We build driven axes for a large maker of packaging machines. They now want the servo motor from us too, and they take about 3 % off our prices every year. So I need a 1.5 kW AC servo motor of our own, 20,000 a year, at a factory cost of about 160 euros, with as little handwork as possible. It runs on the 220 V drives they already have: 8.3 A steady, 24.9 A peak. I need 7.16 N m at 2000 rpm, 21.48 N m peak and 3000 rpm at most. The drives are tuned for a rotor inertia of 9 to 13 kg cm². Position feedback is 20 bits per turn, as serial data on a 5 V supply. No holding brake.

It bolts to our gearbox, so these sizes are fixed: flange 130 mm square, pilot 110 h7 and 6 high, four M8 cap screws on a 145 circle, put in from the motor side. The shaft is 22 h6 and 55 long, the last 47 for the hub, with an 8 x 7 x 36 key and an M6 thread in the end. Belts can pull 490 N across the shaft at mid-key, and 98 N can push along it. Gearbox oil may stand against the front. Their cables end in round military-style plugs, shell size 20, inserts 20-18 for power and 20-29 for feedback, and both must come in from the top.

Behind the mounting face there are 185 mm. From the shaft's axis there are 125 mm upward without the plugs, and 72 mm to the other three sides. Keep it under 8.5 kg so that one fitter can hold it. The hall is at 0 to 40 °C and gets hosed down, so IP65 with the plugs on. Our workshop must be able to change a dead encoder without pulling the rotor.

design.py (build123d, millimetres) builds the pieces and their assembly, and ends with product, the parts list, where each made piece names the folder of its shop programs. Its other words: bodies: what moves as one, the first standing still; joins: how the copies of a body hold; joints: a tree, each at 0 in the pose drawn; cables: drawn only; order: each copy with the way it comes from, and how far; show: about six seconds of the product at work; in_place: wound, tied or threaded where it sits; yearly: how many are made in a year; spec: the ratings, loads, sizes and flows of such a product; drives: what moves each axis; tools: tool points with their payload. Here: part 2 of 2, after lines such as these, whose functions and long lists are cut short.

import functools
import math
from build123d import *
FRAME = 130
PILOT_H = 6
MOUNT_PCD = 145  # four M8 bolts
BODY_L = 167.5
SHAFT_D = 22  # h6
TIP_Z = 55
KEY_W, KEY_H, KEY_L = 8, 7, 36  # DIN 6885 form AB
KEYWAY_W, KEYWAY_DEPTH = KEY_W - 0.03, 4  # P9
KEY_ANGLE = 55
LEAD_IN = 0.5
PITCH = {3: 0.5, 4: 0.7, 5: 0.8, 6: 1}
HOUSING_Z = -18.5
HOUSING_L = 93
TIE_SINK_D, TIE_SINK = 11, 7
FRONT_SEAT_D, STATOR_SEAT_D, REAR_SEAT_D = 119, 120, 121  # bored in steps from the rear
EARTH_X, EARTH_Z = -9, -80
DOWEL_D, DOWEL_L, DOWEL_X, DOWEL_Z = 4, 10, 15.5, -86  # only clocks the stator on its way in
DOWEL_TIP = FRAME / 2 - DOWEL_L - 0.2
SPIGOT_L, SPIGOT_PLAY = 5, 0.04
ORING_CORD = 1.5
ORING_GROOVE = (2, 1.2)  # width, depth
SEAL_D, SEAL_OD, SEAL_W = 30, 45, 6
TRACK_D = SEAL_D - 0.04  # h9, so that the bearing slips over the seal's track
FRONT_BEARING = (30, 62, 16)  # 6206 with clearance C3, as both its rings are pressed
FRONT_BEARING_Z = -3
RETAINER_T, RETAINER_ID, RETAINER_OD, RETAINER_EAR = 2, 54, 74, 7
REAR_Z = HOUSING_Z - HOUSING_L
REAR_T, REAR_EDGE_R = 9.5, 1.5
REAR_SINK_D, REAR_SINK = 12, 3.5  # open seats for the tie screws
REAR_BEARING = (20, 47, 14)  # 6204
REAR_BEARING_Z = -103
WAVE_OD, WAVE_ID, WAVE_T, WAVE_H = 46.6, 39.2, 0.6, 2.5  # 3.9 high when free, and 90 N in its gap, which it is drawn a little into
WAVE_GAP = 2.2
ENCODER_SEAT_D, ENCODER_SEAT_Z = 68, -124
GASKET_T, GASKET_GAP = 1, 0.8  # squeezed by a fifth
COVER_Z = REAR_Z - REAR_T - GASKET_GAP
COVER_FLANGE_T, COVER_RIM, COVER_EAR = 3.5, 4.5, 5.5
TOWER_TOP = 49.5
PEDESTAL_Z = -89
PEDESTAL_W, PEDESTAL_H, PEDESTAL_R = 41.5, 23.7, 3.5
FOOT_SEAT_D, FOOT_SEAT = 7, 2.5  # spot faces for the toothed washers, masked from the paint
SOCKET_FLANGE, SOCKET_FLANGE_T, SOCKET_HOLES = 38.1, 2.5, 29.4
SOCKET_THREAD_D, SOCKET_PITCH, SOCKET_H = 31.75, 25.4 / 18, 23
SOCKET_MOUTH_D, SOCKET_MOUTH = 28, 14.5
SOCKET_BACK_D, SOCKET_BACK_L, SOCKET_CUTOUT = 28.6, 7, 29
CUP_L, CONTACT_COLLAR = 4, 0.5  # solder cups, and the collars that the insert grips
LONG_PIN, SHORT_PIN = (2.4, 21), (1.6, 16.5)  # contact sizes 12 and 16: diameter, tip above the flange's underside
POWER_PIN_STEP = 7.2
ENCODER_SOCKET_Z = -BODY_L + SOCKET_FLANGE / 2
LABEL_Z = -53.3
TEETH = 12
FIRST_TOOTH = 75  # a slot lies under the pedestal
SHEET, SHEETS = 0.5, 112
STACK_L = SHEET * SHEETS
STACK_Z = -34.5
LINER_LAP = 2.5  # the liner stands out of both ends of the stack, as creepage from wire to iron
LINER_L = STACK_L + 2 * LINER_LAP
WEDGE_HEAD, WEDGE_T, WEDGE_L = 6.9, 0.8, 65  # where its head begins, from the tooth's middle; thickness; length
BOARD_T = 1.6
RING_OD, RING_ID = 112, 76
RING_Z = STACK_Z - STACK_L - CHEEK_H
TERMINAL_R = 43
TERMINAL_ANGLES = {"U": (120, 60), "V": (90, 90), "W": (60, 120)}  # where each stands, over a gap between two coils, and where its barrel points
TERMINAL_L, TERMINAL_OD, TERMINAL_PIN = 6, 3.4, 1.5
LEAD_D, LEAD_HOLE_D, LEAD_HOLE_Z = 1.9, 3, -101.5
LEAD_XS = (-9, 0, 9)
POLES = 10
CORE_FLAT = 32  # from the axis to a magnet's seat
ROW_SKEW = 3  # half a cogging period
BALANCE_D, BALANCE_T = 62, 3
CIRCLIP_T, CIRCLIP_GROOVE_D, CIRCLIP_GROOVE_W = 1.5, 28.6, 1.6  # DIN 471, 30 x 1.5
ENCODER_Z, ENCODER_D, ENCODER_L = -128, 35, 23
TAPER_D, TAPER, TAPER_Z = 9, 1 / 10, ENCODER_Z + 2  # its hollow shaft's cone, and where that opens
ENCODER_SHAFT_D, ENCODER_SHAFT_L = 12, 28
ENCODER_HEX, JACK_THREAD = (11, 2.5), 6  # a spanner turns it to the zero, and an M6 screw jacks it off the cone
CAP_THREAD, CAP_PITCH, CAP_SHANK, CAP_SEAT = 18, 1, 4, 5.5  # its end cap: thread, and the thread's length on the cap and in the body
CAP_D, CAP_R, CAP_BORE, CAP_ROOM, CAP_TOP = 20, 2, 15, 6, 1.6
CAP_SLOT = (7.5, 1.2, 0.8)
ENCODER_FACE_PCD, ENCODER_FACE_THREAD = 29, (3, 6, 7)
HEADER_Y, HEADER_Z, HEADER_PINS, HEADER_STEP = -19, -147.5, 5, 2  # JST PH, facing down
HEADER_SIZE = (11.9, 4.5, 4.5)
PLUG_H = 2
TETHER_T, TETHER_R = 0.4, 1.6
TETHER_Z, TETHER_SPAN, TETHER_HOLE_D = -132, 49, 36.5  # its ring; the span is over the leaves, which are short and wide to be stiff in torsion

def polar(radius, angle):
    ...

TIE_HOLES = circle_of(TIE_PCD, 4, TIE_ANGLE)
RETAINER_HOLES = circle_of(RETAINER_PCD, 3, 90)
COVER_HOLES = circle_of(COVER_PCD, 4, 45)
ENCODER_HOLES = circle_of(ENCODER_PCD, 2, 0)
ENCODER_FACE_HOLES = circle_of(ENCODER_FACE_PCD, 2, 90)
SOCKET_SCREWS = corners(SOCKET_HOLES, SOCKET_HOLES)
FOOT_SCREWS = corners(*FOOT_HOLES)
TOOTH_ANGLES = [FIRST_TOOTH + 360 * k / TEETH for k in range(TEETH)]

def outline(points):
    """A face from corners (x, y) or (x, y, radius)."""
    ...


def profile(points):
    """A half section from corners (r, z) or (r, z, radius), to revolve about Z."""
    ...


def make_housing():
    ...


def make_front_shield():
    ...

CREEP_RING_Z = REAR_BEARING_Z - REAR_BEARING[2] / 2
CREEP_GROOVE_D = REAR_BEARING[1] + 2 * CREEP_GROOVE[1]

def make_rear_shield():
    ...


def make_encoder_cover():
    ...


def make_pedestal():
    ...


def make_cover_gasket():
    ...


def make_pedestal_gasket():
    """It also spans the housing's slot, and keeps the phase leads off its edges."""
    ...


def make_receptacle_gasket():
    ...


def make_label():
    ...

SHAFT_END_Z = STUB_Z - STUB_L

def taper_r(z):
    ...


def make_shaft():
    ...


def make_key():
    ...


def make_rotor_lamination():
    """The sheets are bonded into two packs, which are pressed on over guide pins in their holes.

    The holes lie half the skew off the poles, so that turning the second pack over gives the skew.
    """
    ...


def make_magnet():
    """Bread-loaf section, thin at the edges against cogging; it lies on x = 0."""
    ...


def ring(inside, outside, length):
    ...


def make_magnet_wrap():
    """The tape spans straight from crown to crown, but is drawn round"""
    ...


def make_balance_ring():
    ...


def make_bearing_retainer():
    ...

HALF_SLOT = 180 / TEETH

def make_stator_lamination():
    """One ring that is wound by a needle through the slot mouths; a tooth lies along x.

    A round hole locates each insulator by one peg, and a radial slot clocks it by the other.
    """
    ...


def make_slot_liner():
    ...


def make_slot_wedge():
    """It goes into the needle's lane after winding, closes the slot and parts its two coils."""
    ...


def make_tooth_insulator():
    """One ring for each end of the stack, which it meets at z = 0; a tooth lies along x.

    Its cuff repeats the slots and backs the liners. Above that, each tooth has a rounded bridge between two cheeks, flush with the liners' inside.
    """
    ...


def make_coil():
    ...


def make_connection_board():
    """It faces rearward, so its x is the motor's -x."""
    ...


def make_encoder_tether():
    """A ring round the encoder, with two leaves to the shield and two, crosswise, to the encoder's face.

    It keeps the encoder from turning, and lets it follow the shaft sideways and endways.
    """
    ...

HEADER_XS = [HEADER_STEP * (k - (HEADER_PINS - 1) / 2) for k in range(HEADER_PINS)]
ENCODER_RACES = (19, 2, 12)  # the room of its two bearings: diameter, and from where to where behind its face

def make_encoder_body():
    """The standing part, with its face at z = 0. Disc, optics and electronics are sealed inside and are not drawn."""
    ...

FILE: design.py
def make_encoder_shaft():
    """The turning part, with the mouth of its cone at z = 0."""
    r, hole, depth, (races, first, last), (across, high) = ENCODER_SHAFT_D / 2, JACK_THREAD / 2, SHAFT_END_Z - TAPER_Z - 1, ENCODER_RACES, ENCODER_HEX
    face, end = ENCODER_Z - TAPER_Z, high - ENCODER_SHAFT_L
    cone = [(hole, depth), (taper_r(TAPER_Z + depth), depth), (taper_r(TAPER_Z - 0.3), -0.3), (TAPER_D / 2 + 0.3, 0)]
    with BuildPart() as shaft:
        revolve(profile([*cone, (r, 0), (r, face - first), (races / 2, face - first), (races / 2, face - last), (r, face - last), (r, end), (hole, end)]), Axis.Z)
        with BuildSketch(Plane.XY.offset(end)):
            RegularPolygon(across / 2, 6, major_radius=False)
            Circle(hole, mode=Mode.SUBTRACT)
        extrude(amount=-high)
    return shaft.part


def make_encoder_cap():
    """It shuts the turning hexagon and centre screw off from the wires; z = 0 bears on the encoder's back."""
    r, thread, bore, top = CAP_D / 2, CAP_THREAD / 2, CAP_BORE / 2, CAP_ROOM + CAP_TOP
    with BuildPart() as cap:
        revolve(profile([(0, CAP_ROOM), (bore, CAP_ROOM), (bore, -CAP_SHANK), (thread - LEAD_IN, -CAP_SHANK), (thread, LEAD_IN - CAP_SHANK), (thread, 0), (r, 0), (r, top, CAP_R), (0, top)]), Axis.Z)
        with Locations((0, 0, top)):
            Box(*CAP_SLOT, align=(Align.CENTER, Align.CENTER, Align.MAX), mode=Mode.SUBTRACT)  # for the driver
    return cap.part


def make_encoder_plug():
    wide, deep, high = HEADER_SIZE
    with BuildPart() as plug:
        Box(wide, deep, PLUG_H, align=(Align.CENTER, Align.CENTER, Align.MIN))
        Box(wide - 1.14, deep - 1.14, high - 0.2, align=(Align.CENTER, Align.CENTER, Align.MAX))  # 0.06 tight in the socket
        Box(2.8, deep / 2, high - 0.2, align=(Align.CENTER, Align.MIN, Align.MAX))  # key
    return plug.part


def make_phase_terminal():
    """A barrel along y, open on top for the iron, on two pins that stand 1 out of the board for their solder."""
    with BuildPart() as terminal:
        with BuildSketch(Plane.XZ):
            with Locations((0, TERMINAL_OD / 2)):
                Circle(TERMINAL_OD / 2)
            Rectangle(TERMINAL_OD - 1, 1, align=(Align.CENTER, Align.MIN))
            with Locations((0, TERMINAL_OD / 2)):
                Circle(TERMINAL_OD / 2 - 0.5, mode=Mode.SUBTRACT)
        extrude(amount=TERMINAL_L / 2, both=True)
        with Locations((0, 0, TERMINAL_OD)):
            Box(TERMINAL_OD, TERMINAL_L - 2, TERMINAL_OD - 1, mode=Mode.SUBTRACT)
        with Locations(*[(0, s * TERMINAL_L / 3) for s in (-1, 1)]):
            Cylinder(TERMINAL_PIN / 2, BOARD_T + 1, align=(Align.CENTER, Align.CENTER, Align.MAX))
    return terminal.part


LUG_T, LUG_BARREL, LUG_L = 0.8, 3.4, 11.5


def make_earth_lug():
    """A ring lug with its barrel along +x."""
    with BuildPart() as lug:
        with BuildSketch():
            Circle(4)
            Rectangle(LUG_L, LUG_BARREL - 1, align=(Align.MIN, Align.CENTER))
            Circle(2.15, mode=Mode.SUBTRACT)
        extrude(amount=LUG_T)
        with BuildSketch(Plane.YZ.offset(LUG_L)):
            with Locations((0, LUG_BARREL / 2 + 0.1)):
                Circle(LUG_BARREL / 2)
                Circle(LEAD_D / 2, mode=Mode.SUBTRACT)
        extrude(amount=-5)
    return lug.part


# Contacts seen from above, with y toward the rear
POWER_PINS = {name: (POWER_PIN_STEP * (k % 3 - 1), POWER_PIN_STEP * (1 - k // 3)) for k, name in enumerate("GHAFIBEDC")}
PHASE_PINS = "FIB"
ENCODER_PINS = dict(zip("ABCDEFGHJKLMNPRST", [polar(8.8, 75 - 30 * k) for k in range(12)] + [polar(4.4, 45 - 90 * k) for k in range(4)] + [(0, 0)]))


def receptacle(contacts):
    """Shell and insert; z = 0 is the flange's underside, and contacts are (x, y, diameter)."""
    crest, root, first = SOCKET_THREAD_D / 2, SOCKET_THREAD_D / 2 - 0.7, SOCKET_FLANGE_T + 0.8
    thread = [p for k in range(12) for p in ((root, first + SOCKET_PITCH * k), (crest, first + SOCKET_PITCH * (k + 0.4)), (crest, first + SOCKET_PITCH * (k + 0.6)))]
    floor = SOCKET_H - SOCKET_MOUTH
    # The thread is drawn as rings
    with BuildPart() as shell:
        revolve(profile([(0, -SOCKET_BACK_L), (SOCKET_BACK_D / 2, -SOCKET_BACK_L), (SOCKET_BACK_D / 2, 0), (root, 0), *thread, (root, first + 12 * SOCKET_PITCH), (root, SOCKET_H - 0.4), (root - 0.4, SOCKET_H), (SOCKET_MOUTH_D / 2, SOCKET_H), (SOCKET_MOUTH_D / 2, floor), (0, floor)]), Axis.Z)
        with BuildSketch():
            RectangleRounded(SOCKET_FLANGE, SOCKET_FLANGE, 4)
            with Locations(*SOCKET_SCREWS):
                Circle(1.6, mode=Mode.SUBTRACT)
        extrude(amount=SOCKET_FLANGE_T)
        with Locations((0, -SOCKET_MOUTH_D / 2, floor)):
            Box(2, 2.6, SOCKET_MOUTH - 2, align=(Align.CENTER, Align.CENTER, Align.MIN))  # polarising key
        for x, y, diameter in contacts:
            with Locations((x, y)):
                Hole(diameter / 2)
                Cylinder(diameter / 2 + CONTACT_COLLAR, 2, mode=Mode.SUBTRACT)
    return shell.part


def make_power_receptacle():
    return receptacle([(*at, (LONG_PIN if name in PHASE_PINS else SHORT_PIN)[0]) for name, at in POWER_PINS.items()])


def make_encoder_receptacle():
    return receptacle([(*at, SHORT_PIN[0]) for at in ENCODER_PINS.values()])


def contact(diameter, tip):
    r, back, end = diameter / 2, -SOCKET_BACK_L, -SOCKET_BACK_L - CUP_L
    with BuildPart() as pin:
        revolve(profile([(0, tip), (r, tip, r - 0.1), (r, back), (r + 0.4, back), (r + 0.4, end), (r, end), (r, back - 1), (0, back - 1)]), Axis.Z)
        Cylinder(r + CONTACT_COLLAR, 2)
    return pin.part


def make_power_contact():
    return contact(*LONG_PIN)


def make_signal_contact():
    return contact(*SHORT_PIN)


def make_shaft_seal():
    """Its air side lies on z = 0; the open side with the garter spring faces outward, to the gearbox's oil."""
    r, room, w = TRACK_D / 2, (SEAL_OD - TRACK_D) / 2, SEAL_W
    case = [(0.93, 0), (1, 0.1), (1, 0.9), (0.95, 1), (0.8, 1), (0.77, 0.95), (0.77, 0.28)]
    lip = [(0.32, 0.28), (0.27, 0.42), (0.3, 0.56), (0.3, 0.76), (0.4, 0.8), (0.4, 0.88), (0.34, 0.95), (0.23, 0.95), (0, 0.72), (0.205, 0.36), (0.22, 0)]
    with BuildPart() as seal:
        with BuildSketch(Plane.XZ):
            add(outline([(r + a * room, b * w) for a, b in case] + [(r + a * w, b * w) for a, b in lip]))
            with Locations((r + 0.34 * w, 0.66 * w)):
                Circle(0.07 * w)
        revolve(axis=Axis.Z)
    return seal.part


BALLS = 9


def bearing_ring(sizes, inner):
    """The outer ring carries the seals. Balls and cage roll between the rings, but are drawn with the inner one"""
    bore, outside, width = sizes
    middle, ball, land = (bore + outside) / 4, 0.145 * (outside - bore), 0.09 * (outside - bore)
    with BuildPart() as race:
        if inner:
            add(ring(bore, 2 * (middle - land), width))
            chamfer(race.edges().filter_by(GeomType.CIRCLE).group_by(SortBy.RADIUS)[0], 0.6)
        else:
            add(ring(2 * (middle + land), outside, width))
            chamfer(race.edges().filter_by(GeomType.CIRCLE).group_by(SortBy.RADIUS)[-1], 0.6)
        with Locations((0, 0, width / 2)):
            Torus(middle, ball + (-0.3 if inner else 0.01), mode=Mode.SUBTRACT)
        if not inner:
            with Locations((0, 0, 0.4), (0, 0, width - 1.4)):
                add(ring(2 * (middle - land) + 0.06, 2 * (middle + land) + 1, 1))
        else:
            with Locations((0, 0, width / 2 - 0.5)):
                add(ring(2 * middle - 2, 2 * middle + 2, 1))
            with Locations((0, 0, width / 2)), PolarLocations(middle, BALLS, start_angle=90):
                Sphere(ball, rotation=(0, 90, 0))
    return race.part


def make_front_bearing_inner():
    return bearing_ring(FRONT_BEARING, True)


def make_front_bearing_outer():
    return bearing_ring(FRONT_BEARING, False)


def make_rear_bearing_inner():
    return bearing_ring(REAR_BEARING, True)


def make_rear_bearing_outer():
    return bearing_ring(REAR_BEARING, False)


def make_circlip():
    inner, lug, back, gap = CIRCLIP_GROOVE_D / 2, 5, 3.5, 4.2
    with BuildPart() as clip:
        with BuildSketch():
            with Locations((0, 0.2 * back)):
                Circle(inner + 0.8 * back)
            with Locations((0, -0.6 * inner)):
                Rectangle(gap + 8, inner, align=(Align.CENTER, Align.MAX))
            Circle(inner + lug, mode=Mode.INTERSECT)
            Circle(inner, mode=Mode.SUBTRACT)
            Rectangle(gap, 2 * inner, align=(Align.CENTER, Align.MAX), mode=Mode.SUBTRACT)
            with Locations(*[(s * (gap / 2 + 2), -inner - 2.4) for s in (-1, 1)]):
                Circle(1, mode=Mode.SUBTRACT)  # for the pliers
        extrude(amount=CIRCLIP_T)
    return clip.part


def make_stator_dowel():
    with BuildPart() as dowel:
        Cylinder(DOWEL_D / 2 + 0.005, DOWEL_L, align=(Align.CENTER, Align.CENTER, Align.MIN))  # m6
        chamfer(dowel.edges().filter_by(GeomType.CIRCLE), 0.3)
    return dowel.part


def make_wave_washer():
    wave = (WAVE_H - WAVE_T) / 2
    rims = [Edge.make_spline([(*polar(d / 2, a), wave + polar(wave, 3 * a)[0]) for a in range(0, 360, 10)], periodic=True) for d in (WAVE_ID, WAVE_OD)]
    with BuildPart() as washer:
        extrude(Face.make_surface_from_curves(*rims), amount=WAVE_T, dir=(0, 0, 1))
    return washer.part


def o_ring(seat_d):
    with BuildPart() as seal:
        Torus(seat_d / 2 - ORING_GROOVE[1] + ORING_CORD / 2, ORING_CORD / 2)
    return seal.part


def make_front_o_ring():
    return o_ring(FRONT_SEAT_D)


def make_rear_o_ring():
    return o_ring(REAR_SEAT_D)


def make_bearing_o_ring():
    with BuildPart() as seal:
        Torus((CREEP_GROOVE_D - ORING_CORD) / 2, ORING_CORD / 2)
    return seal.part


def screw(size, length, head_d, head_h, key, dome=0, washer=0):
    """A socket screw; z = 0 bears on the work, and a captive washer counts into its length."""
    r, tip, top = size / 2, washer - length, washer + head_h
    collar = [(head_d / 2, 0), (head_d / 2, washer - 0.2), (r + 0.4, washer - 0.2), (r + 0.4, washer)] if washer else []
    crown = [(head_d / 2, washer + 0.15 * head_h), (0.38 * head_d, washer + 0.7 * head_h), (0.22 * head_d, top)] if dome else [(head_d / 2, top - 0.1 * size), (head_d / 2 - 0.1 * size, top)]
    with BuildPart() as part:
        revolve(profile([(0, tip), (0.8 * r, tip), (r, tip + 0.2 * r), (r, 0), *collar, (head_d / 2, washer), *crown, (0, top)]), Axis.Z)
        with BuildSketch(Plane.XY.offset(top)):
            RegularPolygon(key / 2, 6, major_radius=False)
        extrude(amount=-0.55 * head_h, mode=Mode.SUBTRACT)
    return part.part


WASHER_T = 0.8


def make_tie_screw():
    return screw(6, 25, 10, 6, 5)


def make_retainer_screw():
    return screw(5, 12, 9.5, 2.75, 3, dome=True)


def make_cover_screw():
    return screw(4, 12, 7, 4, 3)


def make_centre_screw():
    return screw(4, 25, 7.6, 2.2, 2.5, dome=True)


def make_earth_screw():
    return screw(4, 6, 7, 4, 3, washer=WASHER_T)


def make_tether_screw():
    return screw(3, 5, 5.7, 1.65, 2, dome=True)


def make_receptacle_screw():
    return screw(3, 8, 5.5, 3, 2.5, washer=WASHER_T)


# ---------------------------------------------------------------- places

MOTOR = Location((0, 0, FRAME / 2), (90, 0, 0))  # the shaft points to -y
ROTOR = MOTOR * Rot(Z=KEY_ANGLE)
STACK_REAR_Z = STACK_Z - STACK_L
SQUEEZE = (GASKET_T - GASKET_GAP) / 2


def on_top(height, z, x=0):
    """A frame on the motor's upper side: z up, y rearward."""
    return Location((x, -z, FRAME / 2 + height))


def rearward(z, x=0, y=0):
    """A frame whose z points to the rear; y stays up."""
    return MOTOR * Location((x, y, z), (0, 180, 0))


PEDESTAL = on_top(FRAME / 2 + GASKET_GAP, PEDESTAL_Z)
POWER_SOCKET = PEDESTAL * Pos(Z=PEDESTAL_H + GASKET_GAP)
ENCODER_SOCKET = on_top(TOWER_TOP + GASKET_GAP, ENCODER_SOCKET_Z)
EARTH = on_top(FRAME / 2, EARTH_Z, EARTH_X) * Rot(Z=-20)
HEADER = MOTOR * Location((0, HEADER_Y, HEADER_Z), (90, 0, 0))
TERMINALS = [rearward(RING_Z - BOARD_T, *polar(TERMINAL_R, angle)) * Rot(Z=90 - way) for angle, way in TERMINAL_ANGLES.values()]
PACKS = (Location(), Rot(Z=ROW_SKEW) * Location((0, 0, SHEET), (180, 0, 0)))
ROWS = ((STACK_REAR_Z + STACK_L / 2, 0), (STACK_REAR_Z, ROW_SKEW))

if __name__ == "__main__":
    stator_sheet, rotor_sheet, magnet, balance_ring = make_stator_lamination(), make_rotor_lamination(), make_magnet(), make_balance_ring()
    liner, wedge, insulator, coil, terminal = make_slot_liner(), make_slot_wedge(), make_tooth_insulator(), make_coil(), make_phase_terminal()
    tie_screw, retainer_screw, cover_screw = make_tie_screw(), make_retainer_screw(), make_cover_screw()
    tether_screw, receptacle_screw, receptacle_gasket = make_tether_screw(), make_receptacle_screw(), make_receptacle_gasket()
    power_contact, signal_contact = make_power_contact(), make_signal_contact()
    assembly = Compound(children=[
        MOTOR * Pos(Z=HOUSING_Z) * make_housing(),  # Housing-1
        on_top(DOWEL_TIP, DOWEL_Z, DOWEL_X) * make_stator_dowel(),  # Stator dowel-1
        MOTOR * make_front_shield(),  # Front shield-1
        MOTOR * Pos(Z=REAR_Z) * make_rear_shield(),  # Rear shield-1
        *[MOTOR * Pos(x, y, -TIE_SINK) * tie_screw for x, y in TIE_HOLES],  # Tie screw
        *[rearward(REAR_Z - REAR_T + REAR_SINK, x, y) * tie_screw for x, y in TIE_HOLES],  # Tie screw
        MOTOR * Pos(Z=HOUSING_Z - SPIGOT_L / 2) * make_front_o_ring(),  # Front O-ring-1
        MOTOR * Pos(Z=REAR_Z + SPIGOT_L / 2) * make_rear_o_ring(),  # Rear O-ring-1
        MOTOR * Pos(Z=PILOT_H - SEAL_W) * make_shaft_seal(),  # Shaft seal-1
        rearward(FRONT_BEARING_Z) * make_front_bearing_outer(),  # Front bearing outer-1
        rearward(FRONT_BEARING_Z) * make_front_bearing_inner(),  # Front bearing inner-1
        rearward(FRONT_BEARING_Z - FRONT_BEARING[2]) * make_bearing_retainer(),  # Bearing retainer-1
        *[rearward(FRONT_BEARING_Z - FRONT_BEARING[2] - RETAINER_T, x, y) * retainer_screw for x, y in RETAINER_HOLES],  # Retainer screw
        rearward(REAR_BEARING_Z) * make_rear_bearing_outer(),  # Rear bearing outer-1
        rearward(REAR_BEARING_Z) * make_rear_bearing_inner(),  # Rear bearing inner-1
        MOTOR * Pos(Z=CREEP_RING_Z) * make_bearing_o_ring(),  # Bearing O-ring-1
        rearward(REAR_BEARING_Z - REAR_BEARING[2] + (WAVE_H - WAVE_GAP) / 2) * make_wave_washer(),  # Wave washer-1
        *[MOTOR * Pos(Z=STACK_Z - SHEET * (k + 1)) * Rot(Z=FIRST_TOOTH) * stator_sheet for k in range(SHEETS)],  # Stator lamination
        *[MOTOR * Pos(Z=STACK_REAR_Z - LINER_LAP) * Rot(Z=a + HALF_SLOT) * liner for a in TOOTH_ANGLES],  # Slot liner
        *[MOTOR * Pos(Z=STACK_REAR_Z + (STACK_L - WEDGE_L) / 2) * Rot(Z=a + HALF_SLOT) * wedge for a in TOOTH_ANGLES],  # Slot wedge
        MOTOR * Pos(Z=STACK_Z) * Rot(Z=FIRST_TOOTH) * insulator,  # Tooth insulator-1
        MOTOR * Pos(Z=STACK_REAR_Z) * Rot(Z=FIRST_TOOTH) * Rot(X=180) * insulator,  # Tooth insulator-2
        *[MOTOR * Pos(Z=STACK_REAR_Z) * Rot(Z=a) * coil for a in TOOTH_ANGLES],  # Coil
        rearward(RING_Z) * make_connection_board(),  # Connection board-1
        *[place * terminal for place in TERMINALS],  # Phase terminal
        ROTOR * make_shaft(),  # Shaft-1
        ROTOR * Location((0, SHAFT_D / 2 - KEYWAY_DEPTH, TIP_Z), (-90, 0, 180)) * make_key(),  # Key-1
        ROTOR * Pos(Z=FRONT_BEARING_Z) * make_circlip(),  # Circlip-1
        *[ROTOR * Pos(Z=z) * balance_ring for z in (STACK_Z, STACK_REAR_Z - BALANCE_T)],  # Balance ring
        *[ROTOR * Pos(Z=STACK_Z - SHEET * (k + 1)) * PACKS[2 * k // SHEETS] * rotor_sheet for k in range(SHEETS)],  # Rotor lamination
        *[ROTOR * Pos(Z=z) * Rot(Z=skew + 360 * k / POLES) * Pos(CORE_FLAT, 0) * magnet for z, skew in ROWS for k in range(POLES)],  # Magnet
        ROTOR * Pos(Z=STACK_REAR_Z) * make_magnet_wrap(),  # Magnet wrap-1
        MOTOR * Pos(Z=ENCODER_Z) * make_encoder_body(),  # Encoder body-1
        ROTOR * Pos(Z=TAPER_Z) * make_encoder_shaft(),  # Encoder shaft-1
        rearward(TAPER_Z - ENCODER_SHAFT_L) * make_centre_screw(),  # Centre screw-1
        rearward(ENCODER_Z - ENCODER_L) * make_encoder_cap(),  # Encoder cap-1
        MOTOR * Pos(Z=TETHER_Z) * make_encoder_tether(),  # Encoder tether-1
        *[MOTOR * Pos(x, y, ENCODER_Z + TETHER_T) * tether_screw for x, y in ENCODER_FACE_HOLES],  # Tether screw
        *[rearward(ENCODER_SEAT_Z - TETHER_T, x, y) * tether_screw for x, y in ENCODER_HOLES],  # Tether screw
        HEADER * make_encoder_plug(),  # Encoder plug-1
        MOTOR * Pos(Z=COVER_Z - SQUEEZE) * make_cover_gasket(),  # Cover gasket-1
        MOTOR * Pos(Z=COVER_Z) * make_encoder_cover(),  # Encoder cover-1
        *[rearward(COVER_Z - COVER_FLANGE_T, x, y) * cover_screw for x, y in COVER_HOLES],  # Cover screw
        EARTH * make_earth_lug(),  # Earth lug-1
        EARTH * Pos(Z=LUG_T) * make_earth_screw(),  # Earth screw-1
        PEDESTAL * Pos(Z=SQUEEZE - GASKET_T) * make_pedestal_gasket(),  # Pedestal gasket-1
        PEDESTAL * make_pedestal(),  # Pedestal-1
        *[PEDESTAL * Pos(x, y, FOOT_SEAT) * receptacle_screw for x, y in FOOT_SCREWS],  # Washer screw
        *[seat * Pos(Z=SQUEEZE - GASKET_T) * receptacle_gasket for seat in (POWER_SOCKET, ENCODER_SOCKET)],  # Receptacle gasket
        POWER_SOCKET * make_power_receptacle(),  # Power receptacle-1
        *[POWER_SOCKET * Pos(POWER_PINS[name]) * power_contact for name in PHASE_PINS],  # Phase contact
        *[POWER_SOCKET * Pos(at) * signal_contact for name, at in POWER_PINS.items() if name not in PHASE_PINS],  # Auxiliary contact
        ENCODER_SOCKET * make_encoder_receptacle(),  # Encoder receptacle-1
        *[ENCODER_SOCKET * Pos(at) * signal_contact for at in ENCODER_PINS.values()],  # Encoder contact
        *[seat * Pos(x, y, SOCKET_FLANGE_T) * receptacle_screw for seat in (POWER_SOCKET, ENCODER_SOCKET) for x, y in SOCKET_SCREWS],  # Washer screw
        on_top(FRAME / 2, LABEL_Z) * make_label(),  # Label-1
    ])


# Supply: the drive, in a cabinet of its own, gives three phases of up to 220 V, 8.3 A (24.9 A peak), and 5 V, 0.15 A for the encoder.
# The breaker and the overload trip are the drive's, and its stop button and alarm relay drop the contactor. The motor has no brake and no fan.
# Phases U, V, W: power contacts F, I, B, by 1.25 mm2 ETFE leads to the connection board, then four coils in series to the star point.
# Earth: power contact E, by a 1.25 mm2 lead to the lug on the housing. The shields lie on its bare end faces. Pedestal and receptacle shell
# stand on bare lands, metal to metal, and are each drawn down by four screws with toothed washers. The cover is bonded by its screws.
# Encoder: contacts S (5 V), R (ground), A and B (RS-485 data) and L (shield), by five 0.2 mm2 wires to the keyed plug in its socket.
# The phase leads run radially from the slot to their barrels, outside the rotor's way in. The encoder's wires loop behind its cap, so that the cover can be drawn back.
def lead(diameter, colour, *points):
    """A wire through (frame, point, direction) on the standing body."""
    return {"d": diameter, "finish": colour, "through": [["stator", list((frame * Pos(at)).position), list(((frame * Pos(way)).position - frame.position).normalized())] for frame, at, way in points]}


CUP_END = -SOCKET_BACK_L - CUP_L
DOWN = (0, 0, -1)
phase_leads = [
    lead(
        LEAD_D, colour,
        (POWER_SOCKET, (*POWER_PINS[name], CUP_END), DOWN),
        (PEDESTAL, ((x + POWER_PINS[name][0]) / 2, 6.5, 6), (x / 50, 1, -0.3)),
        (MOTOR, (x, FRAME / 2 + GASKET_GAP / 2, LEAD_HOLE_Z), (0, -1, -0.4)),
        (MOTOR, (1.2 * x, RING_OD / 2, RING_Z - BOARD_T - TERMINAL_OD / 2), (x / 25, -1, -0.15)),
        (place, (0, TERMINAL_L / 2, TERMINAL_OD / 2), (0, -1, 0)),
    )
    for name, x, place, colour in zip(PHASE_PINS, LEAD_XS, TERMINALS, ("red plastic", "white plastic", "black plastic"))
]
earth_lead = lead(
    LEAD_D, "green plastic",
    (POWER_SOCKET, (*POWER_PINS["E"], CUP_END), DOWN),
    (PEDESTAL, (-1, -4.5, 6.8), (1, 0.4, -0.2)),
    (PEDESTAL, (7, -2.5, 5.5), (1, 0, -0.1)),
    (PEDESTAL, (13, -8.5, 3.5), (0, -1, -0.3)),
    (PEDESTAL, (7, -14, 1.5), (-1, 0, -0.15)),
    (EARTH, (LUG_L, 0, LUG_BARREL / 2 + 0.1), (-1, 0, 0)),
)
LOOP_R = 6.5
SERVICE_LOOP = ((0, 0, (0, 0, 1)), (-LOOP_R, LOOP_R, (0, -1, 0)), (-2 * LOOP_R, 0, DOWN), (-2 * LOOP_R, -ENCODER_D, DOWN))
encoder_wires = [
    lead(1.1, colour, *[(HEADER, (x, y, PLUG_H + z), way) for y, z, way in SERVICE_LOOP], (ENCODER_SOCKET, (*ENCODER_PINS[name], CUP_END), (0, 0, 1)))
    for name, x, colour in zip("LRSAB", HEADER_XS, ("green plastic", "black plastic", "red plastic", "white plastic", "blue plastic"))
]


def copies(name, count, first=1):
    return [f"{name}-{k}" for k in range(first, first + count)]


def made(folder, material, finish, **more):
    return {"folder": folder, "material": material, "finish": finish, **more}


def bought(name, material, finish, grams, **more):
    return {"bought": name, "material": material, "finish": finish, "grams": grams, **more}


def put(names, way, travel):
    return {"put": [names] if isinstance(names, str) else names, "from": way, "travel": travel}


def one_by_one(names, way, travel):
    return [put(name, way, travel) for name in names]


def shank(size, length):
    return [{"male": True, "d": size, "pitch": PITCH[size], "from": [0, 0, 0], "to": [0, 0, WASHER_T - length]}]


def spot(frame, *at):
    return list((frame * Pos(at)).position)


FRONT, REAR, UP = [0, -1, 0], [0, 1, 0], [0, 0, 1]
stator_sheets, rotor_sheets = copies("Stator lamination", SHEETS), copies("Rotor lamination", SHEETS)
rotor_packs = {"front pack": rotor_sheets[:SHEETS // 2], "rear pack": rotor_sheets[SHEETS // 2:]}
liners, wedges, insulators, coils = copies("Slot liner", TEETH), copies("Slot wedge", TEETH), copies("Tooth insulator", 2), copies("Coil", TEETH)
magnets, terminals = copies("Magnet", 2 * POLES), copies("Phase terminal", 3)
power_contacts = copies("Phase contact", 3) + copies("Auxiliary contact", len(POWER_PINS) - 3)
encoder_contacts = copies("Encoder contact", len(ENCODER_PINS))
magnet_ways = [list((ROTOR * Rot(Z=skew + 360 * k / POLES)).x_axis.direction) for _, skew in ROWS for k in range(POLES)]
BLACK, SCREW_BLACK, SHELL_BLACK = "#1c1c1e paint", "blackened steel", "#1c1c1e zinc"
POWER_UNIT = "box mounting receptacle MS3102A20-18P, 9 pins, 500 V, 23 A, shell in conductive black zinc plate"
ENCODER_UNIT = "box mounting receptacle MS3102A20-29P, 17 pins, 500 V, 13 A, shell in conductive black zinc plate"
FEEDBACK_UNIT = "optical servo encoder, size 35, with its own bearings and a 9 mm 1:10 taper bore; 20 bits incremental with commutation and EEPROM, RS-485, 5 V 0.15 A, 6000 rpm, 105 C"
FEEDBACK_THREADS = [
    *[{"male": False, "d": 3, "pitch": PITCH[3], "from": [x, y, 0], "to": [x, y, -ENCODER_FACE_THREAD[1]]} for x, y in ENCODER_FACE_HOLES],
    {"male": False, "d": CAP_THREAD, "pitch": CAP_PITCH, "from": [0, 0, -ENCODER_L], "to": [0, 0, CAP_SEAT - ENCODER_L]},
]
FRONT_UNIT, REAR_UNIT = "sealed ball bearing 6206-2RS C3, 30 x 62 x 16", "sealed ball bearing 6204-2RS, 20 x 47 x 14"

product = {
    "name": "AC servo motor 1.5 kW, 130 mm flange",
    "yearly": 20000,
    "pieces": {
        "Housing": made("housing", "aluminium 6063-T6", BLACK),
        "Front shield": made("front_shield", "aluminium A380", BLACK),  # its mounting face is masked and stays bright
        "Rear shield": made("rear_shield", "aluminium A380", BLACK),
        "Encoder cover": made("encoder_cover", "aluminium A380", BLACK),
        "Pedestal": made("pedestal", "aluminium A380", BLACK),
        "Shaft": made("shaft", "steel C45", "bright steel"),
        "Stator lamination": made("stator_lamination", "electrical steel M400-50A", "grey steel"),
        "Rotor lamination": made("rotor_lamination", "electrical steel M400-50A", "grey steel"),
        "Slot liner": made("slot_liner", "PET", "#e8e0c8 plastic", flexible=True),
        "Slot wedge": made("slot_wedge", "PA6-GF30 V0", "#b08a4a plastic"),
        "Tooth insulator": made("tooth_insulator", "PBT-GF30 V0", "#e6e2d6 plastic"),
        "Coil": made("coil", "copper", "copper", flexible=True),
        "Connection board": made("connection_board", "FR4", "green plastic"),
        "Balance ring": made("balance_ring", "brass C260", "brass"),
        "Bearing retainer": made("bearing_retainer", "steel DC01", "zinc steel"),
        "Encoder tether": made("encoder_tether", "stainless spring steel 301", "stainless steel", flexible=True),
        "Cover gasket": made("cover_gasket", "rubber NBR", "black rubber"),
        "Pedestal gasket": made("pedestal_gasket", "rubber NBR", "black rubber"),
        "Receptacle gasket": made("receptacle_gasket", "rubber NBR", "black rubber"),
        "Label": made("label", "PET", "#c9cacd plastic"),
        "Key": bought("parallel key DIN 6885 C 8 x 7 x 36", "steel C45", "bright steel", 15),
        "Magnet": bought("sintered NdFeB pole magnet N38SH, 18 x 4 x 28, nickel plated", "NdFeB", "nickel", 12),
        "Magnet wrap": bought("glass fibre banding tape 0.3 mm, resin impregnated", "fabric", "#d8c890 plastic", 7, flexible=True),
        "Front bearing outer": bought(FRONT_UNIT, "bearing steel 100Cr6", "bright steel", 105),
        "Front bearing inner": bought(FRONT_UNIT, "bearing steel 100Cr6", "bright steel", 95),
        "Rear bearing outer": bought(REAR_UNIT, "bearing steel 100Cr6", "bright steel", 56),
        "Rear bearing inner": bought(REAR_UNIT, "bearing steel 100Cr6", "bright steel", 50),
        "Circlip": bought("shaft circlip DIN 471 30 x 1.5, groove 28.6 x 1.6", "spring steel", "blackened spring steel", 3.2, flexible=True),
        "Wave washer": bought("wave spring washer for bearing 6204, 46.6 x 39.2 x 0.6, 90 N", "spring steel", "bright steel", 2.3, flexible=True),
        "Shaft seal": bought("rotary shaft seal 30 x 45 x 6, type A, FKM", "rubber FKM", "#6e2a20 rubber", 11),
        "Front O-ring": bought("ORING 116x1.5", "rubber NBR", "black rubber", 0.8),
        "Rear O-ring": bought("ORING 118x1.5", "rubber NBR", "black rubber", 0.8),
        "Bearing O-ring": bought("ORING 47x1.5", "rubber NBR", "black rubber", 0.3),
        "Encoder body": bought(FEEDBACK_UNIT, "aluminium", "aluminium", 45, threads=FEEDBACK_THREADS),
        "Encoder shaft": bought(FEEDBACK_UNIT, "stainless steel 303", "stainless steel", 25),
        "Encoder cap": bought("slotted end cap M18 x 1, supplied with the encoder", "aluminium", "aluminium", 4, threads=[{"male": True, "d": CAP_THREAD, "pitch": CAP_PITCH, "from": [0, 0, 0], "to": [0, 0, -CAP_SHANK]}]),
        "Encoder plug": bought("plug JST PHR-5, 5 contacts, 2 A", "PA6", "white plastic", 0.3),
        "Phase terminal": bought("board-in solder barrel for 1.25 mm2 wire, 25 A", "copper, tinned", "tin", 0.28),
        "Earth lug": bought("bare ring terminal 1.25 mm2, M4", "copper, tinned", "tin", 0.6),
        "Power receptacle": bought(POWER_UNIT, "aluminium", SHELL_BLACK, 30),
        "Phase contact": bought(POWER_UNIT, "brass", "silver", 1.2),
        "Auxiliary contact": bought(POWER_UNIT, "brass", "silver", 0.5),
        "Encoder receptacle": bought(ENCODER_UNIT, "aluminium", SHELL_BLACK, 30),
        "Encoder contact": bought(ENCODER_UNIT, "brass", "silver", 0.5),
        "Stator dowel": {"bought": "ISO2338 4x10"},
        "Tie screw": {"bought": "ISO4762 M6x25", "finish": SCREW_BLACK},
        "Retainer screw": {"bought": "ISO7380 M5x12", "finish": SCREW_BLACK},
        "Cover screw": {"bought": "ISO4762 M4x12", "finish": SCREW_BLACK},
        "Centre screw": {"bought": "ISO7380 M4x25"},
        "Earth screw": bought("socket cap screw M4 x 6 with captive toothed washer", "steel", "zinc steel", 1.6, threads=shank(4, 6)),

        "Tether screw": {"bought": "ISO7380 M3x5"},
        "Washer screw": bought("socket cap screw M3 x 8 with captive toothed washer, black zinc plated", "steel", SCREW_BLACK, 0.9, threads=shank(3, 8)),
    },
    "bodies": {
        "stator": ["Housing-1"],
        "rotor": ["Shaft-1", "Key-1", "Circlip-1", "Front bearing inner-1", "Rear bearing inner-1", *copies("Balance ring", 2), *rotor_sheets, *magnets, "Magnet wrap-1", "Encoder shaft-1", "Centre screw-1"],
    },
    "joins": [
        *[[part, "Housing-1", "press"] for part in [*stator_sheets, "Stator dowel-1"]],  # the stack is shrunk in
        *[[sheet, following, "glue"] for pack in (stator_sheets, *rotor_packs.values()) for sheet, following in zip(pack, pack[1:])],  # by the strip's bonding varnish
        *[[liner_copy, stator_sheets[SHEETS // 2], "glue"] for liner_copy in liners],  # the impregnating varnish bonds each to the whole stack
        *[[wedge_copy, liner_copy, "glue"] for wedge_copy, liner_copy in zip(wedges, liners)],  # by the same varnish
        *[[cap, sheet, "glue"] for cap, sheet in zip(insulators, (stator_sheets[0], stator_sheets[-1]))],  # pegged, wound over and varnished
        *[[part, "Connection board-1", "solder"] for part in coils + terminals],
        *[[part, "Shaft-1", "press"] for part in [*rotor_sheets, *copies("Balance ring", 2), "Key-1", "Front bearing inner-1", "Rear bearing inner-1"]],
        *[[pole, rotor_sheets[SHEETS // 4 + SHEETS // 2 * (k // POLES)], "glue"] for k, pole in enumerate(magnets)],  # each is bonded to all the sheets under it
        *[["Magnet wrap-1", pole, "glue"] for pole in magnets],  # by its resin
        ["Front bearing outer-1", "Front shield-1", "press"],
        *[[fastener, "Front shield-1", "glue"] for fastener in copies("Retainer screw", 3)],  # sealant locks them and closes the through holes
        *[[fastener, "Housing-1", "glue"] for fastener in copies("Tie screw", 8)],  # removable thread locker
        *[[fastener, "Rear shield-1", "glue"] for fastener in copies("Tether screw", 2, 3) + copies("Cover screw", 4)],  # removable thread locker
        *[[fastener, "Encoder body-1", "glue"] for fastener in copies("Tether screw", 2)],  # removable thread locker
        ["Encoder cap-1", "Encoder body-1", "glue"],  # a dab of locking varnish at its rim
        ["Circlip-1", "Shaft-1", "snap"],
        ["Shaft seal-1", "Front shield-1", "press"],
        ["Centre screw-1", "Shaft-1", "glue"],  # removable thread locker; it draws the encoder's cone tight
        ["Encoder plug-1", "Encoder body-1", "press"],  # its friction lock
        ["Label-1", "Housing-1", "glue"],
    ],
    "joints": [{"name": "shaft", "type": "hinge", "on": "stator", "moves": "rotor", "at": spot(MOTOR, 0, 0, 0), "axis": FRONT}],
    "drives": [{"joint": "shaft", "by": ["Coil-1", "Magnet-1"], "rated": 7.16, "peak": 21.48, "speed": 18000, "brake": False}],  # all coils act on all magnets
    "tools": [{"on": "Shaft-1", "at": spot(MOTOR, 0, 0, TIP_Z - KEY_L / 2), "payload_kg": 50}],
    "cables": [*phase_leads, earth_lead, *encoder_wires],
    "order": [
        {"group": "connections", "steps": [{"put": ["Connection board-1"]}, put(terminals, REAR, 10)]},  # soldered from the pins' side, on the bench
        {"group": "wound stator", "steps": [
            {"put": stator_sheets[:1]},
            *one_by_one(stator_sheets[1:], REAR, 5),
            put(liners, REAR, LINER_L + 5),
            put(insulators[0], FRONT, 10),
            put(insulators[1], REAR, 10),
            {"put": coils, "in_place": "wound"},
            put(wedges, REAR, WEDGE_L + 15),
            put("@connections", REAR, 10),
        ]},
        {"put": ["Housing-1"]},
        put("Stator dowel-1", UP, 15),
        put("@wound stator", REAR, HOUSING_L),
        put("Pedestal gasket-1", UP, 10),
        put("Earth lug-1", UP, 10),
        put("Earth screw-1", UP, 15),
        put("Pedestal-1", UP, 15),
        put(copies("Washer screw", 4), UP, 40),
        put("Receptacle gasket-1", UP, 10),
        put(["Power receptacle-1", *power_contacts], UP, 20),  # with its sleeved phase leads, which are drawn in, trimmed and soldered in their barrels through the open rear end
        put(copies("Washer screw", 4, 5), UP, 35),
        {"group": "drive end", "steps": [
            {"put": ["Front shield-1"]},
            put(["Front bearing outer-1", "Front bearing inner-1"], REAR, 30),
            put("Bearing retainer-1", REAR, 10),
            put(copies("Retainer screw", 3), REAR, 20),
            put("Front O-ring-1", REAR, 10),
        ]},
        put("@drive end", FRONT, 20),
        put(copies("Tie screw", 4), FRONT, 40),
        *[{"group": name, "steps": [{"put": pack[:1]}, *one_by_one(pack[1:], REAR, 5)]} for name, pack in rotor_packs.items()],
        {"group": "rotor", "steps": [
            {"put": ["Shaft-1"]},
            *one_by_one(["Balance ring-1", "@front pack", "@rear pack", "Balance ring-2"], REAR, 110),
            *[put(pole, way, 10) for pole, way in zip(magnets, magnet_ways)],
            {"put": ["Magnet wrap-1"], "in_place": "wound"},
            put(["Rear bearing outer-1", "Rear bearing inner-1"], REAR, 40),
        ]},
        put("@rotor", REAR, 175),  # on a guide, with the front bearing's inner ring backed through the seal's bore
        put("Circlip-1", FRONT, 65),
        put("Shaft seal-1", FRONT, 65),
        {"group": "rear end", "steps": [{"put": ["Rear shield-1"]}, put("Wave washer-1", FRONT, 25), put("Bearing O-ring-1", FRONT, 15), put("Rear O-ring-1", FRONT, 15)]},
        put("@rear end", REAR, 40),
        put(copies("Tie screw", 4, 5), REAR, 35),
        {"group": "encoder", "steps": [{"put": ["Encoder body-1", "Encoder shaft-1"]}, put("Encoder tether-1", FRONT, 15), put(copies("Tether screw", 2), FRONT, 10)]},
        put("@encoder", REAR, 20),
        put(copies("Tether screw", 2, 3), REAR, 35),
        put("Centre screw-1", REAR, 30),  # tightened once the powered encoder is turned to zero by its hexagon, with direct current holding the rotor; the rest is stored as an offset
        put("Encoder cap-1", REAR, 15),
        {"group": "cover", "steps": [
            {"put": ["Encoder cover-1"]},
            put("Receptacle gasket-2", UP, 25),
            put(["Encoder receptacle-1", *encoder_contacts], UP, 35),
            put(copies("Washer screw", 4, 9), UP, 35),
        ]},
        put("Cover gasket-1", REAR, 30),
        put("Encoder plug-1", [0, 0, -1], 10),
        put("@cover", REAR, 40),
        put(copies("Cover screw", 4), REAR, 60),
        put("Key-1", list(ROTOR.y_axis.direction), 10),
        put("Label-1", UP, 5),
    ],
    "show": [
        {"move": {"shaft": 90}, "seconds": 0.7},
        {"move": {"shaft": 180}, "seconds": 0.7},
        {"move": {"shaft": -180}, "seconds": 1.3},
        {"move": {"shaft": 720}, "seconds": 2.3, "steady": True},
        {"move": {"shaft": 360}, "seconds": 1},
    ],
    "spec": {
        "size": [FRAME, BODY_L + TIP_Z, None],
        "grams": 7500,
        "volts": 220,
        "watts": 1500,
        "ip": 65,
        "mates": [["Front shield-1", f"PCD {MOUNT_PCD}"], ["Shaft-1", "M6"]],
        "loads": [
            {"on": "Shaft-1", "newtons": 490, "way": [0, 0, -1], "at": spot(MOTOR, 0, 0, TIP_Z - KEY_L / 2)},
            {"on": "Shaft-1", "newtons": 98, "way": REAR, "at": spot(MOTOR, 0, 0, TIP_Z)},
            {"joint": "shaft", "newton_metres": 21.48},
        ],
    },
}
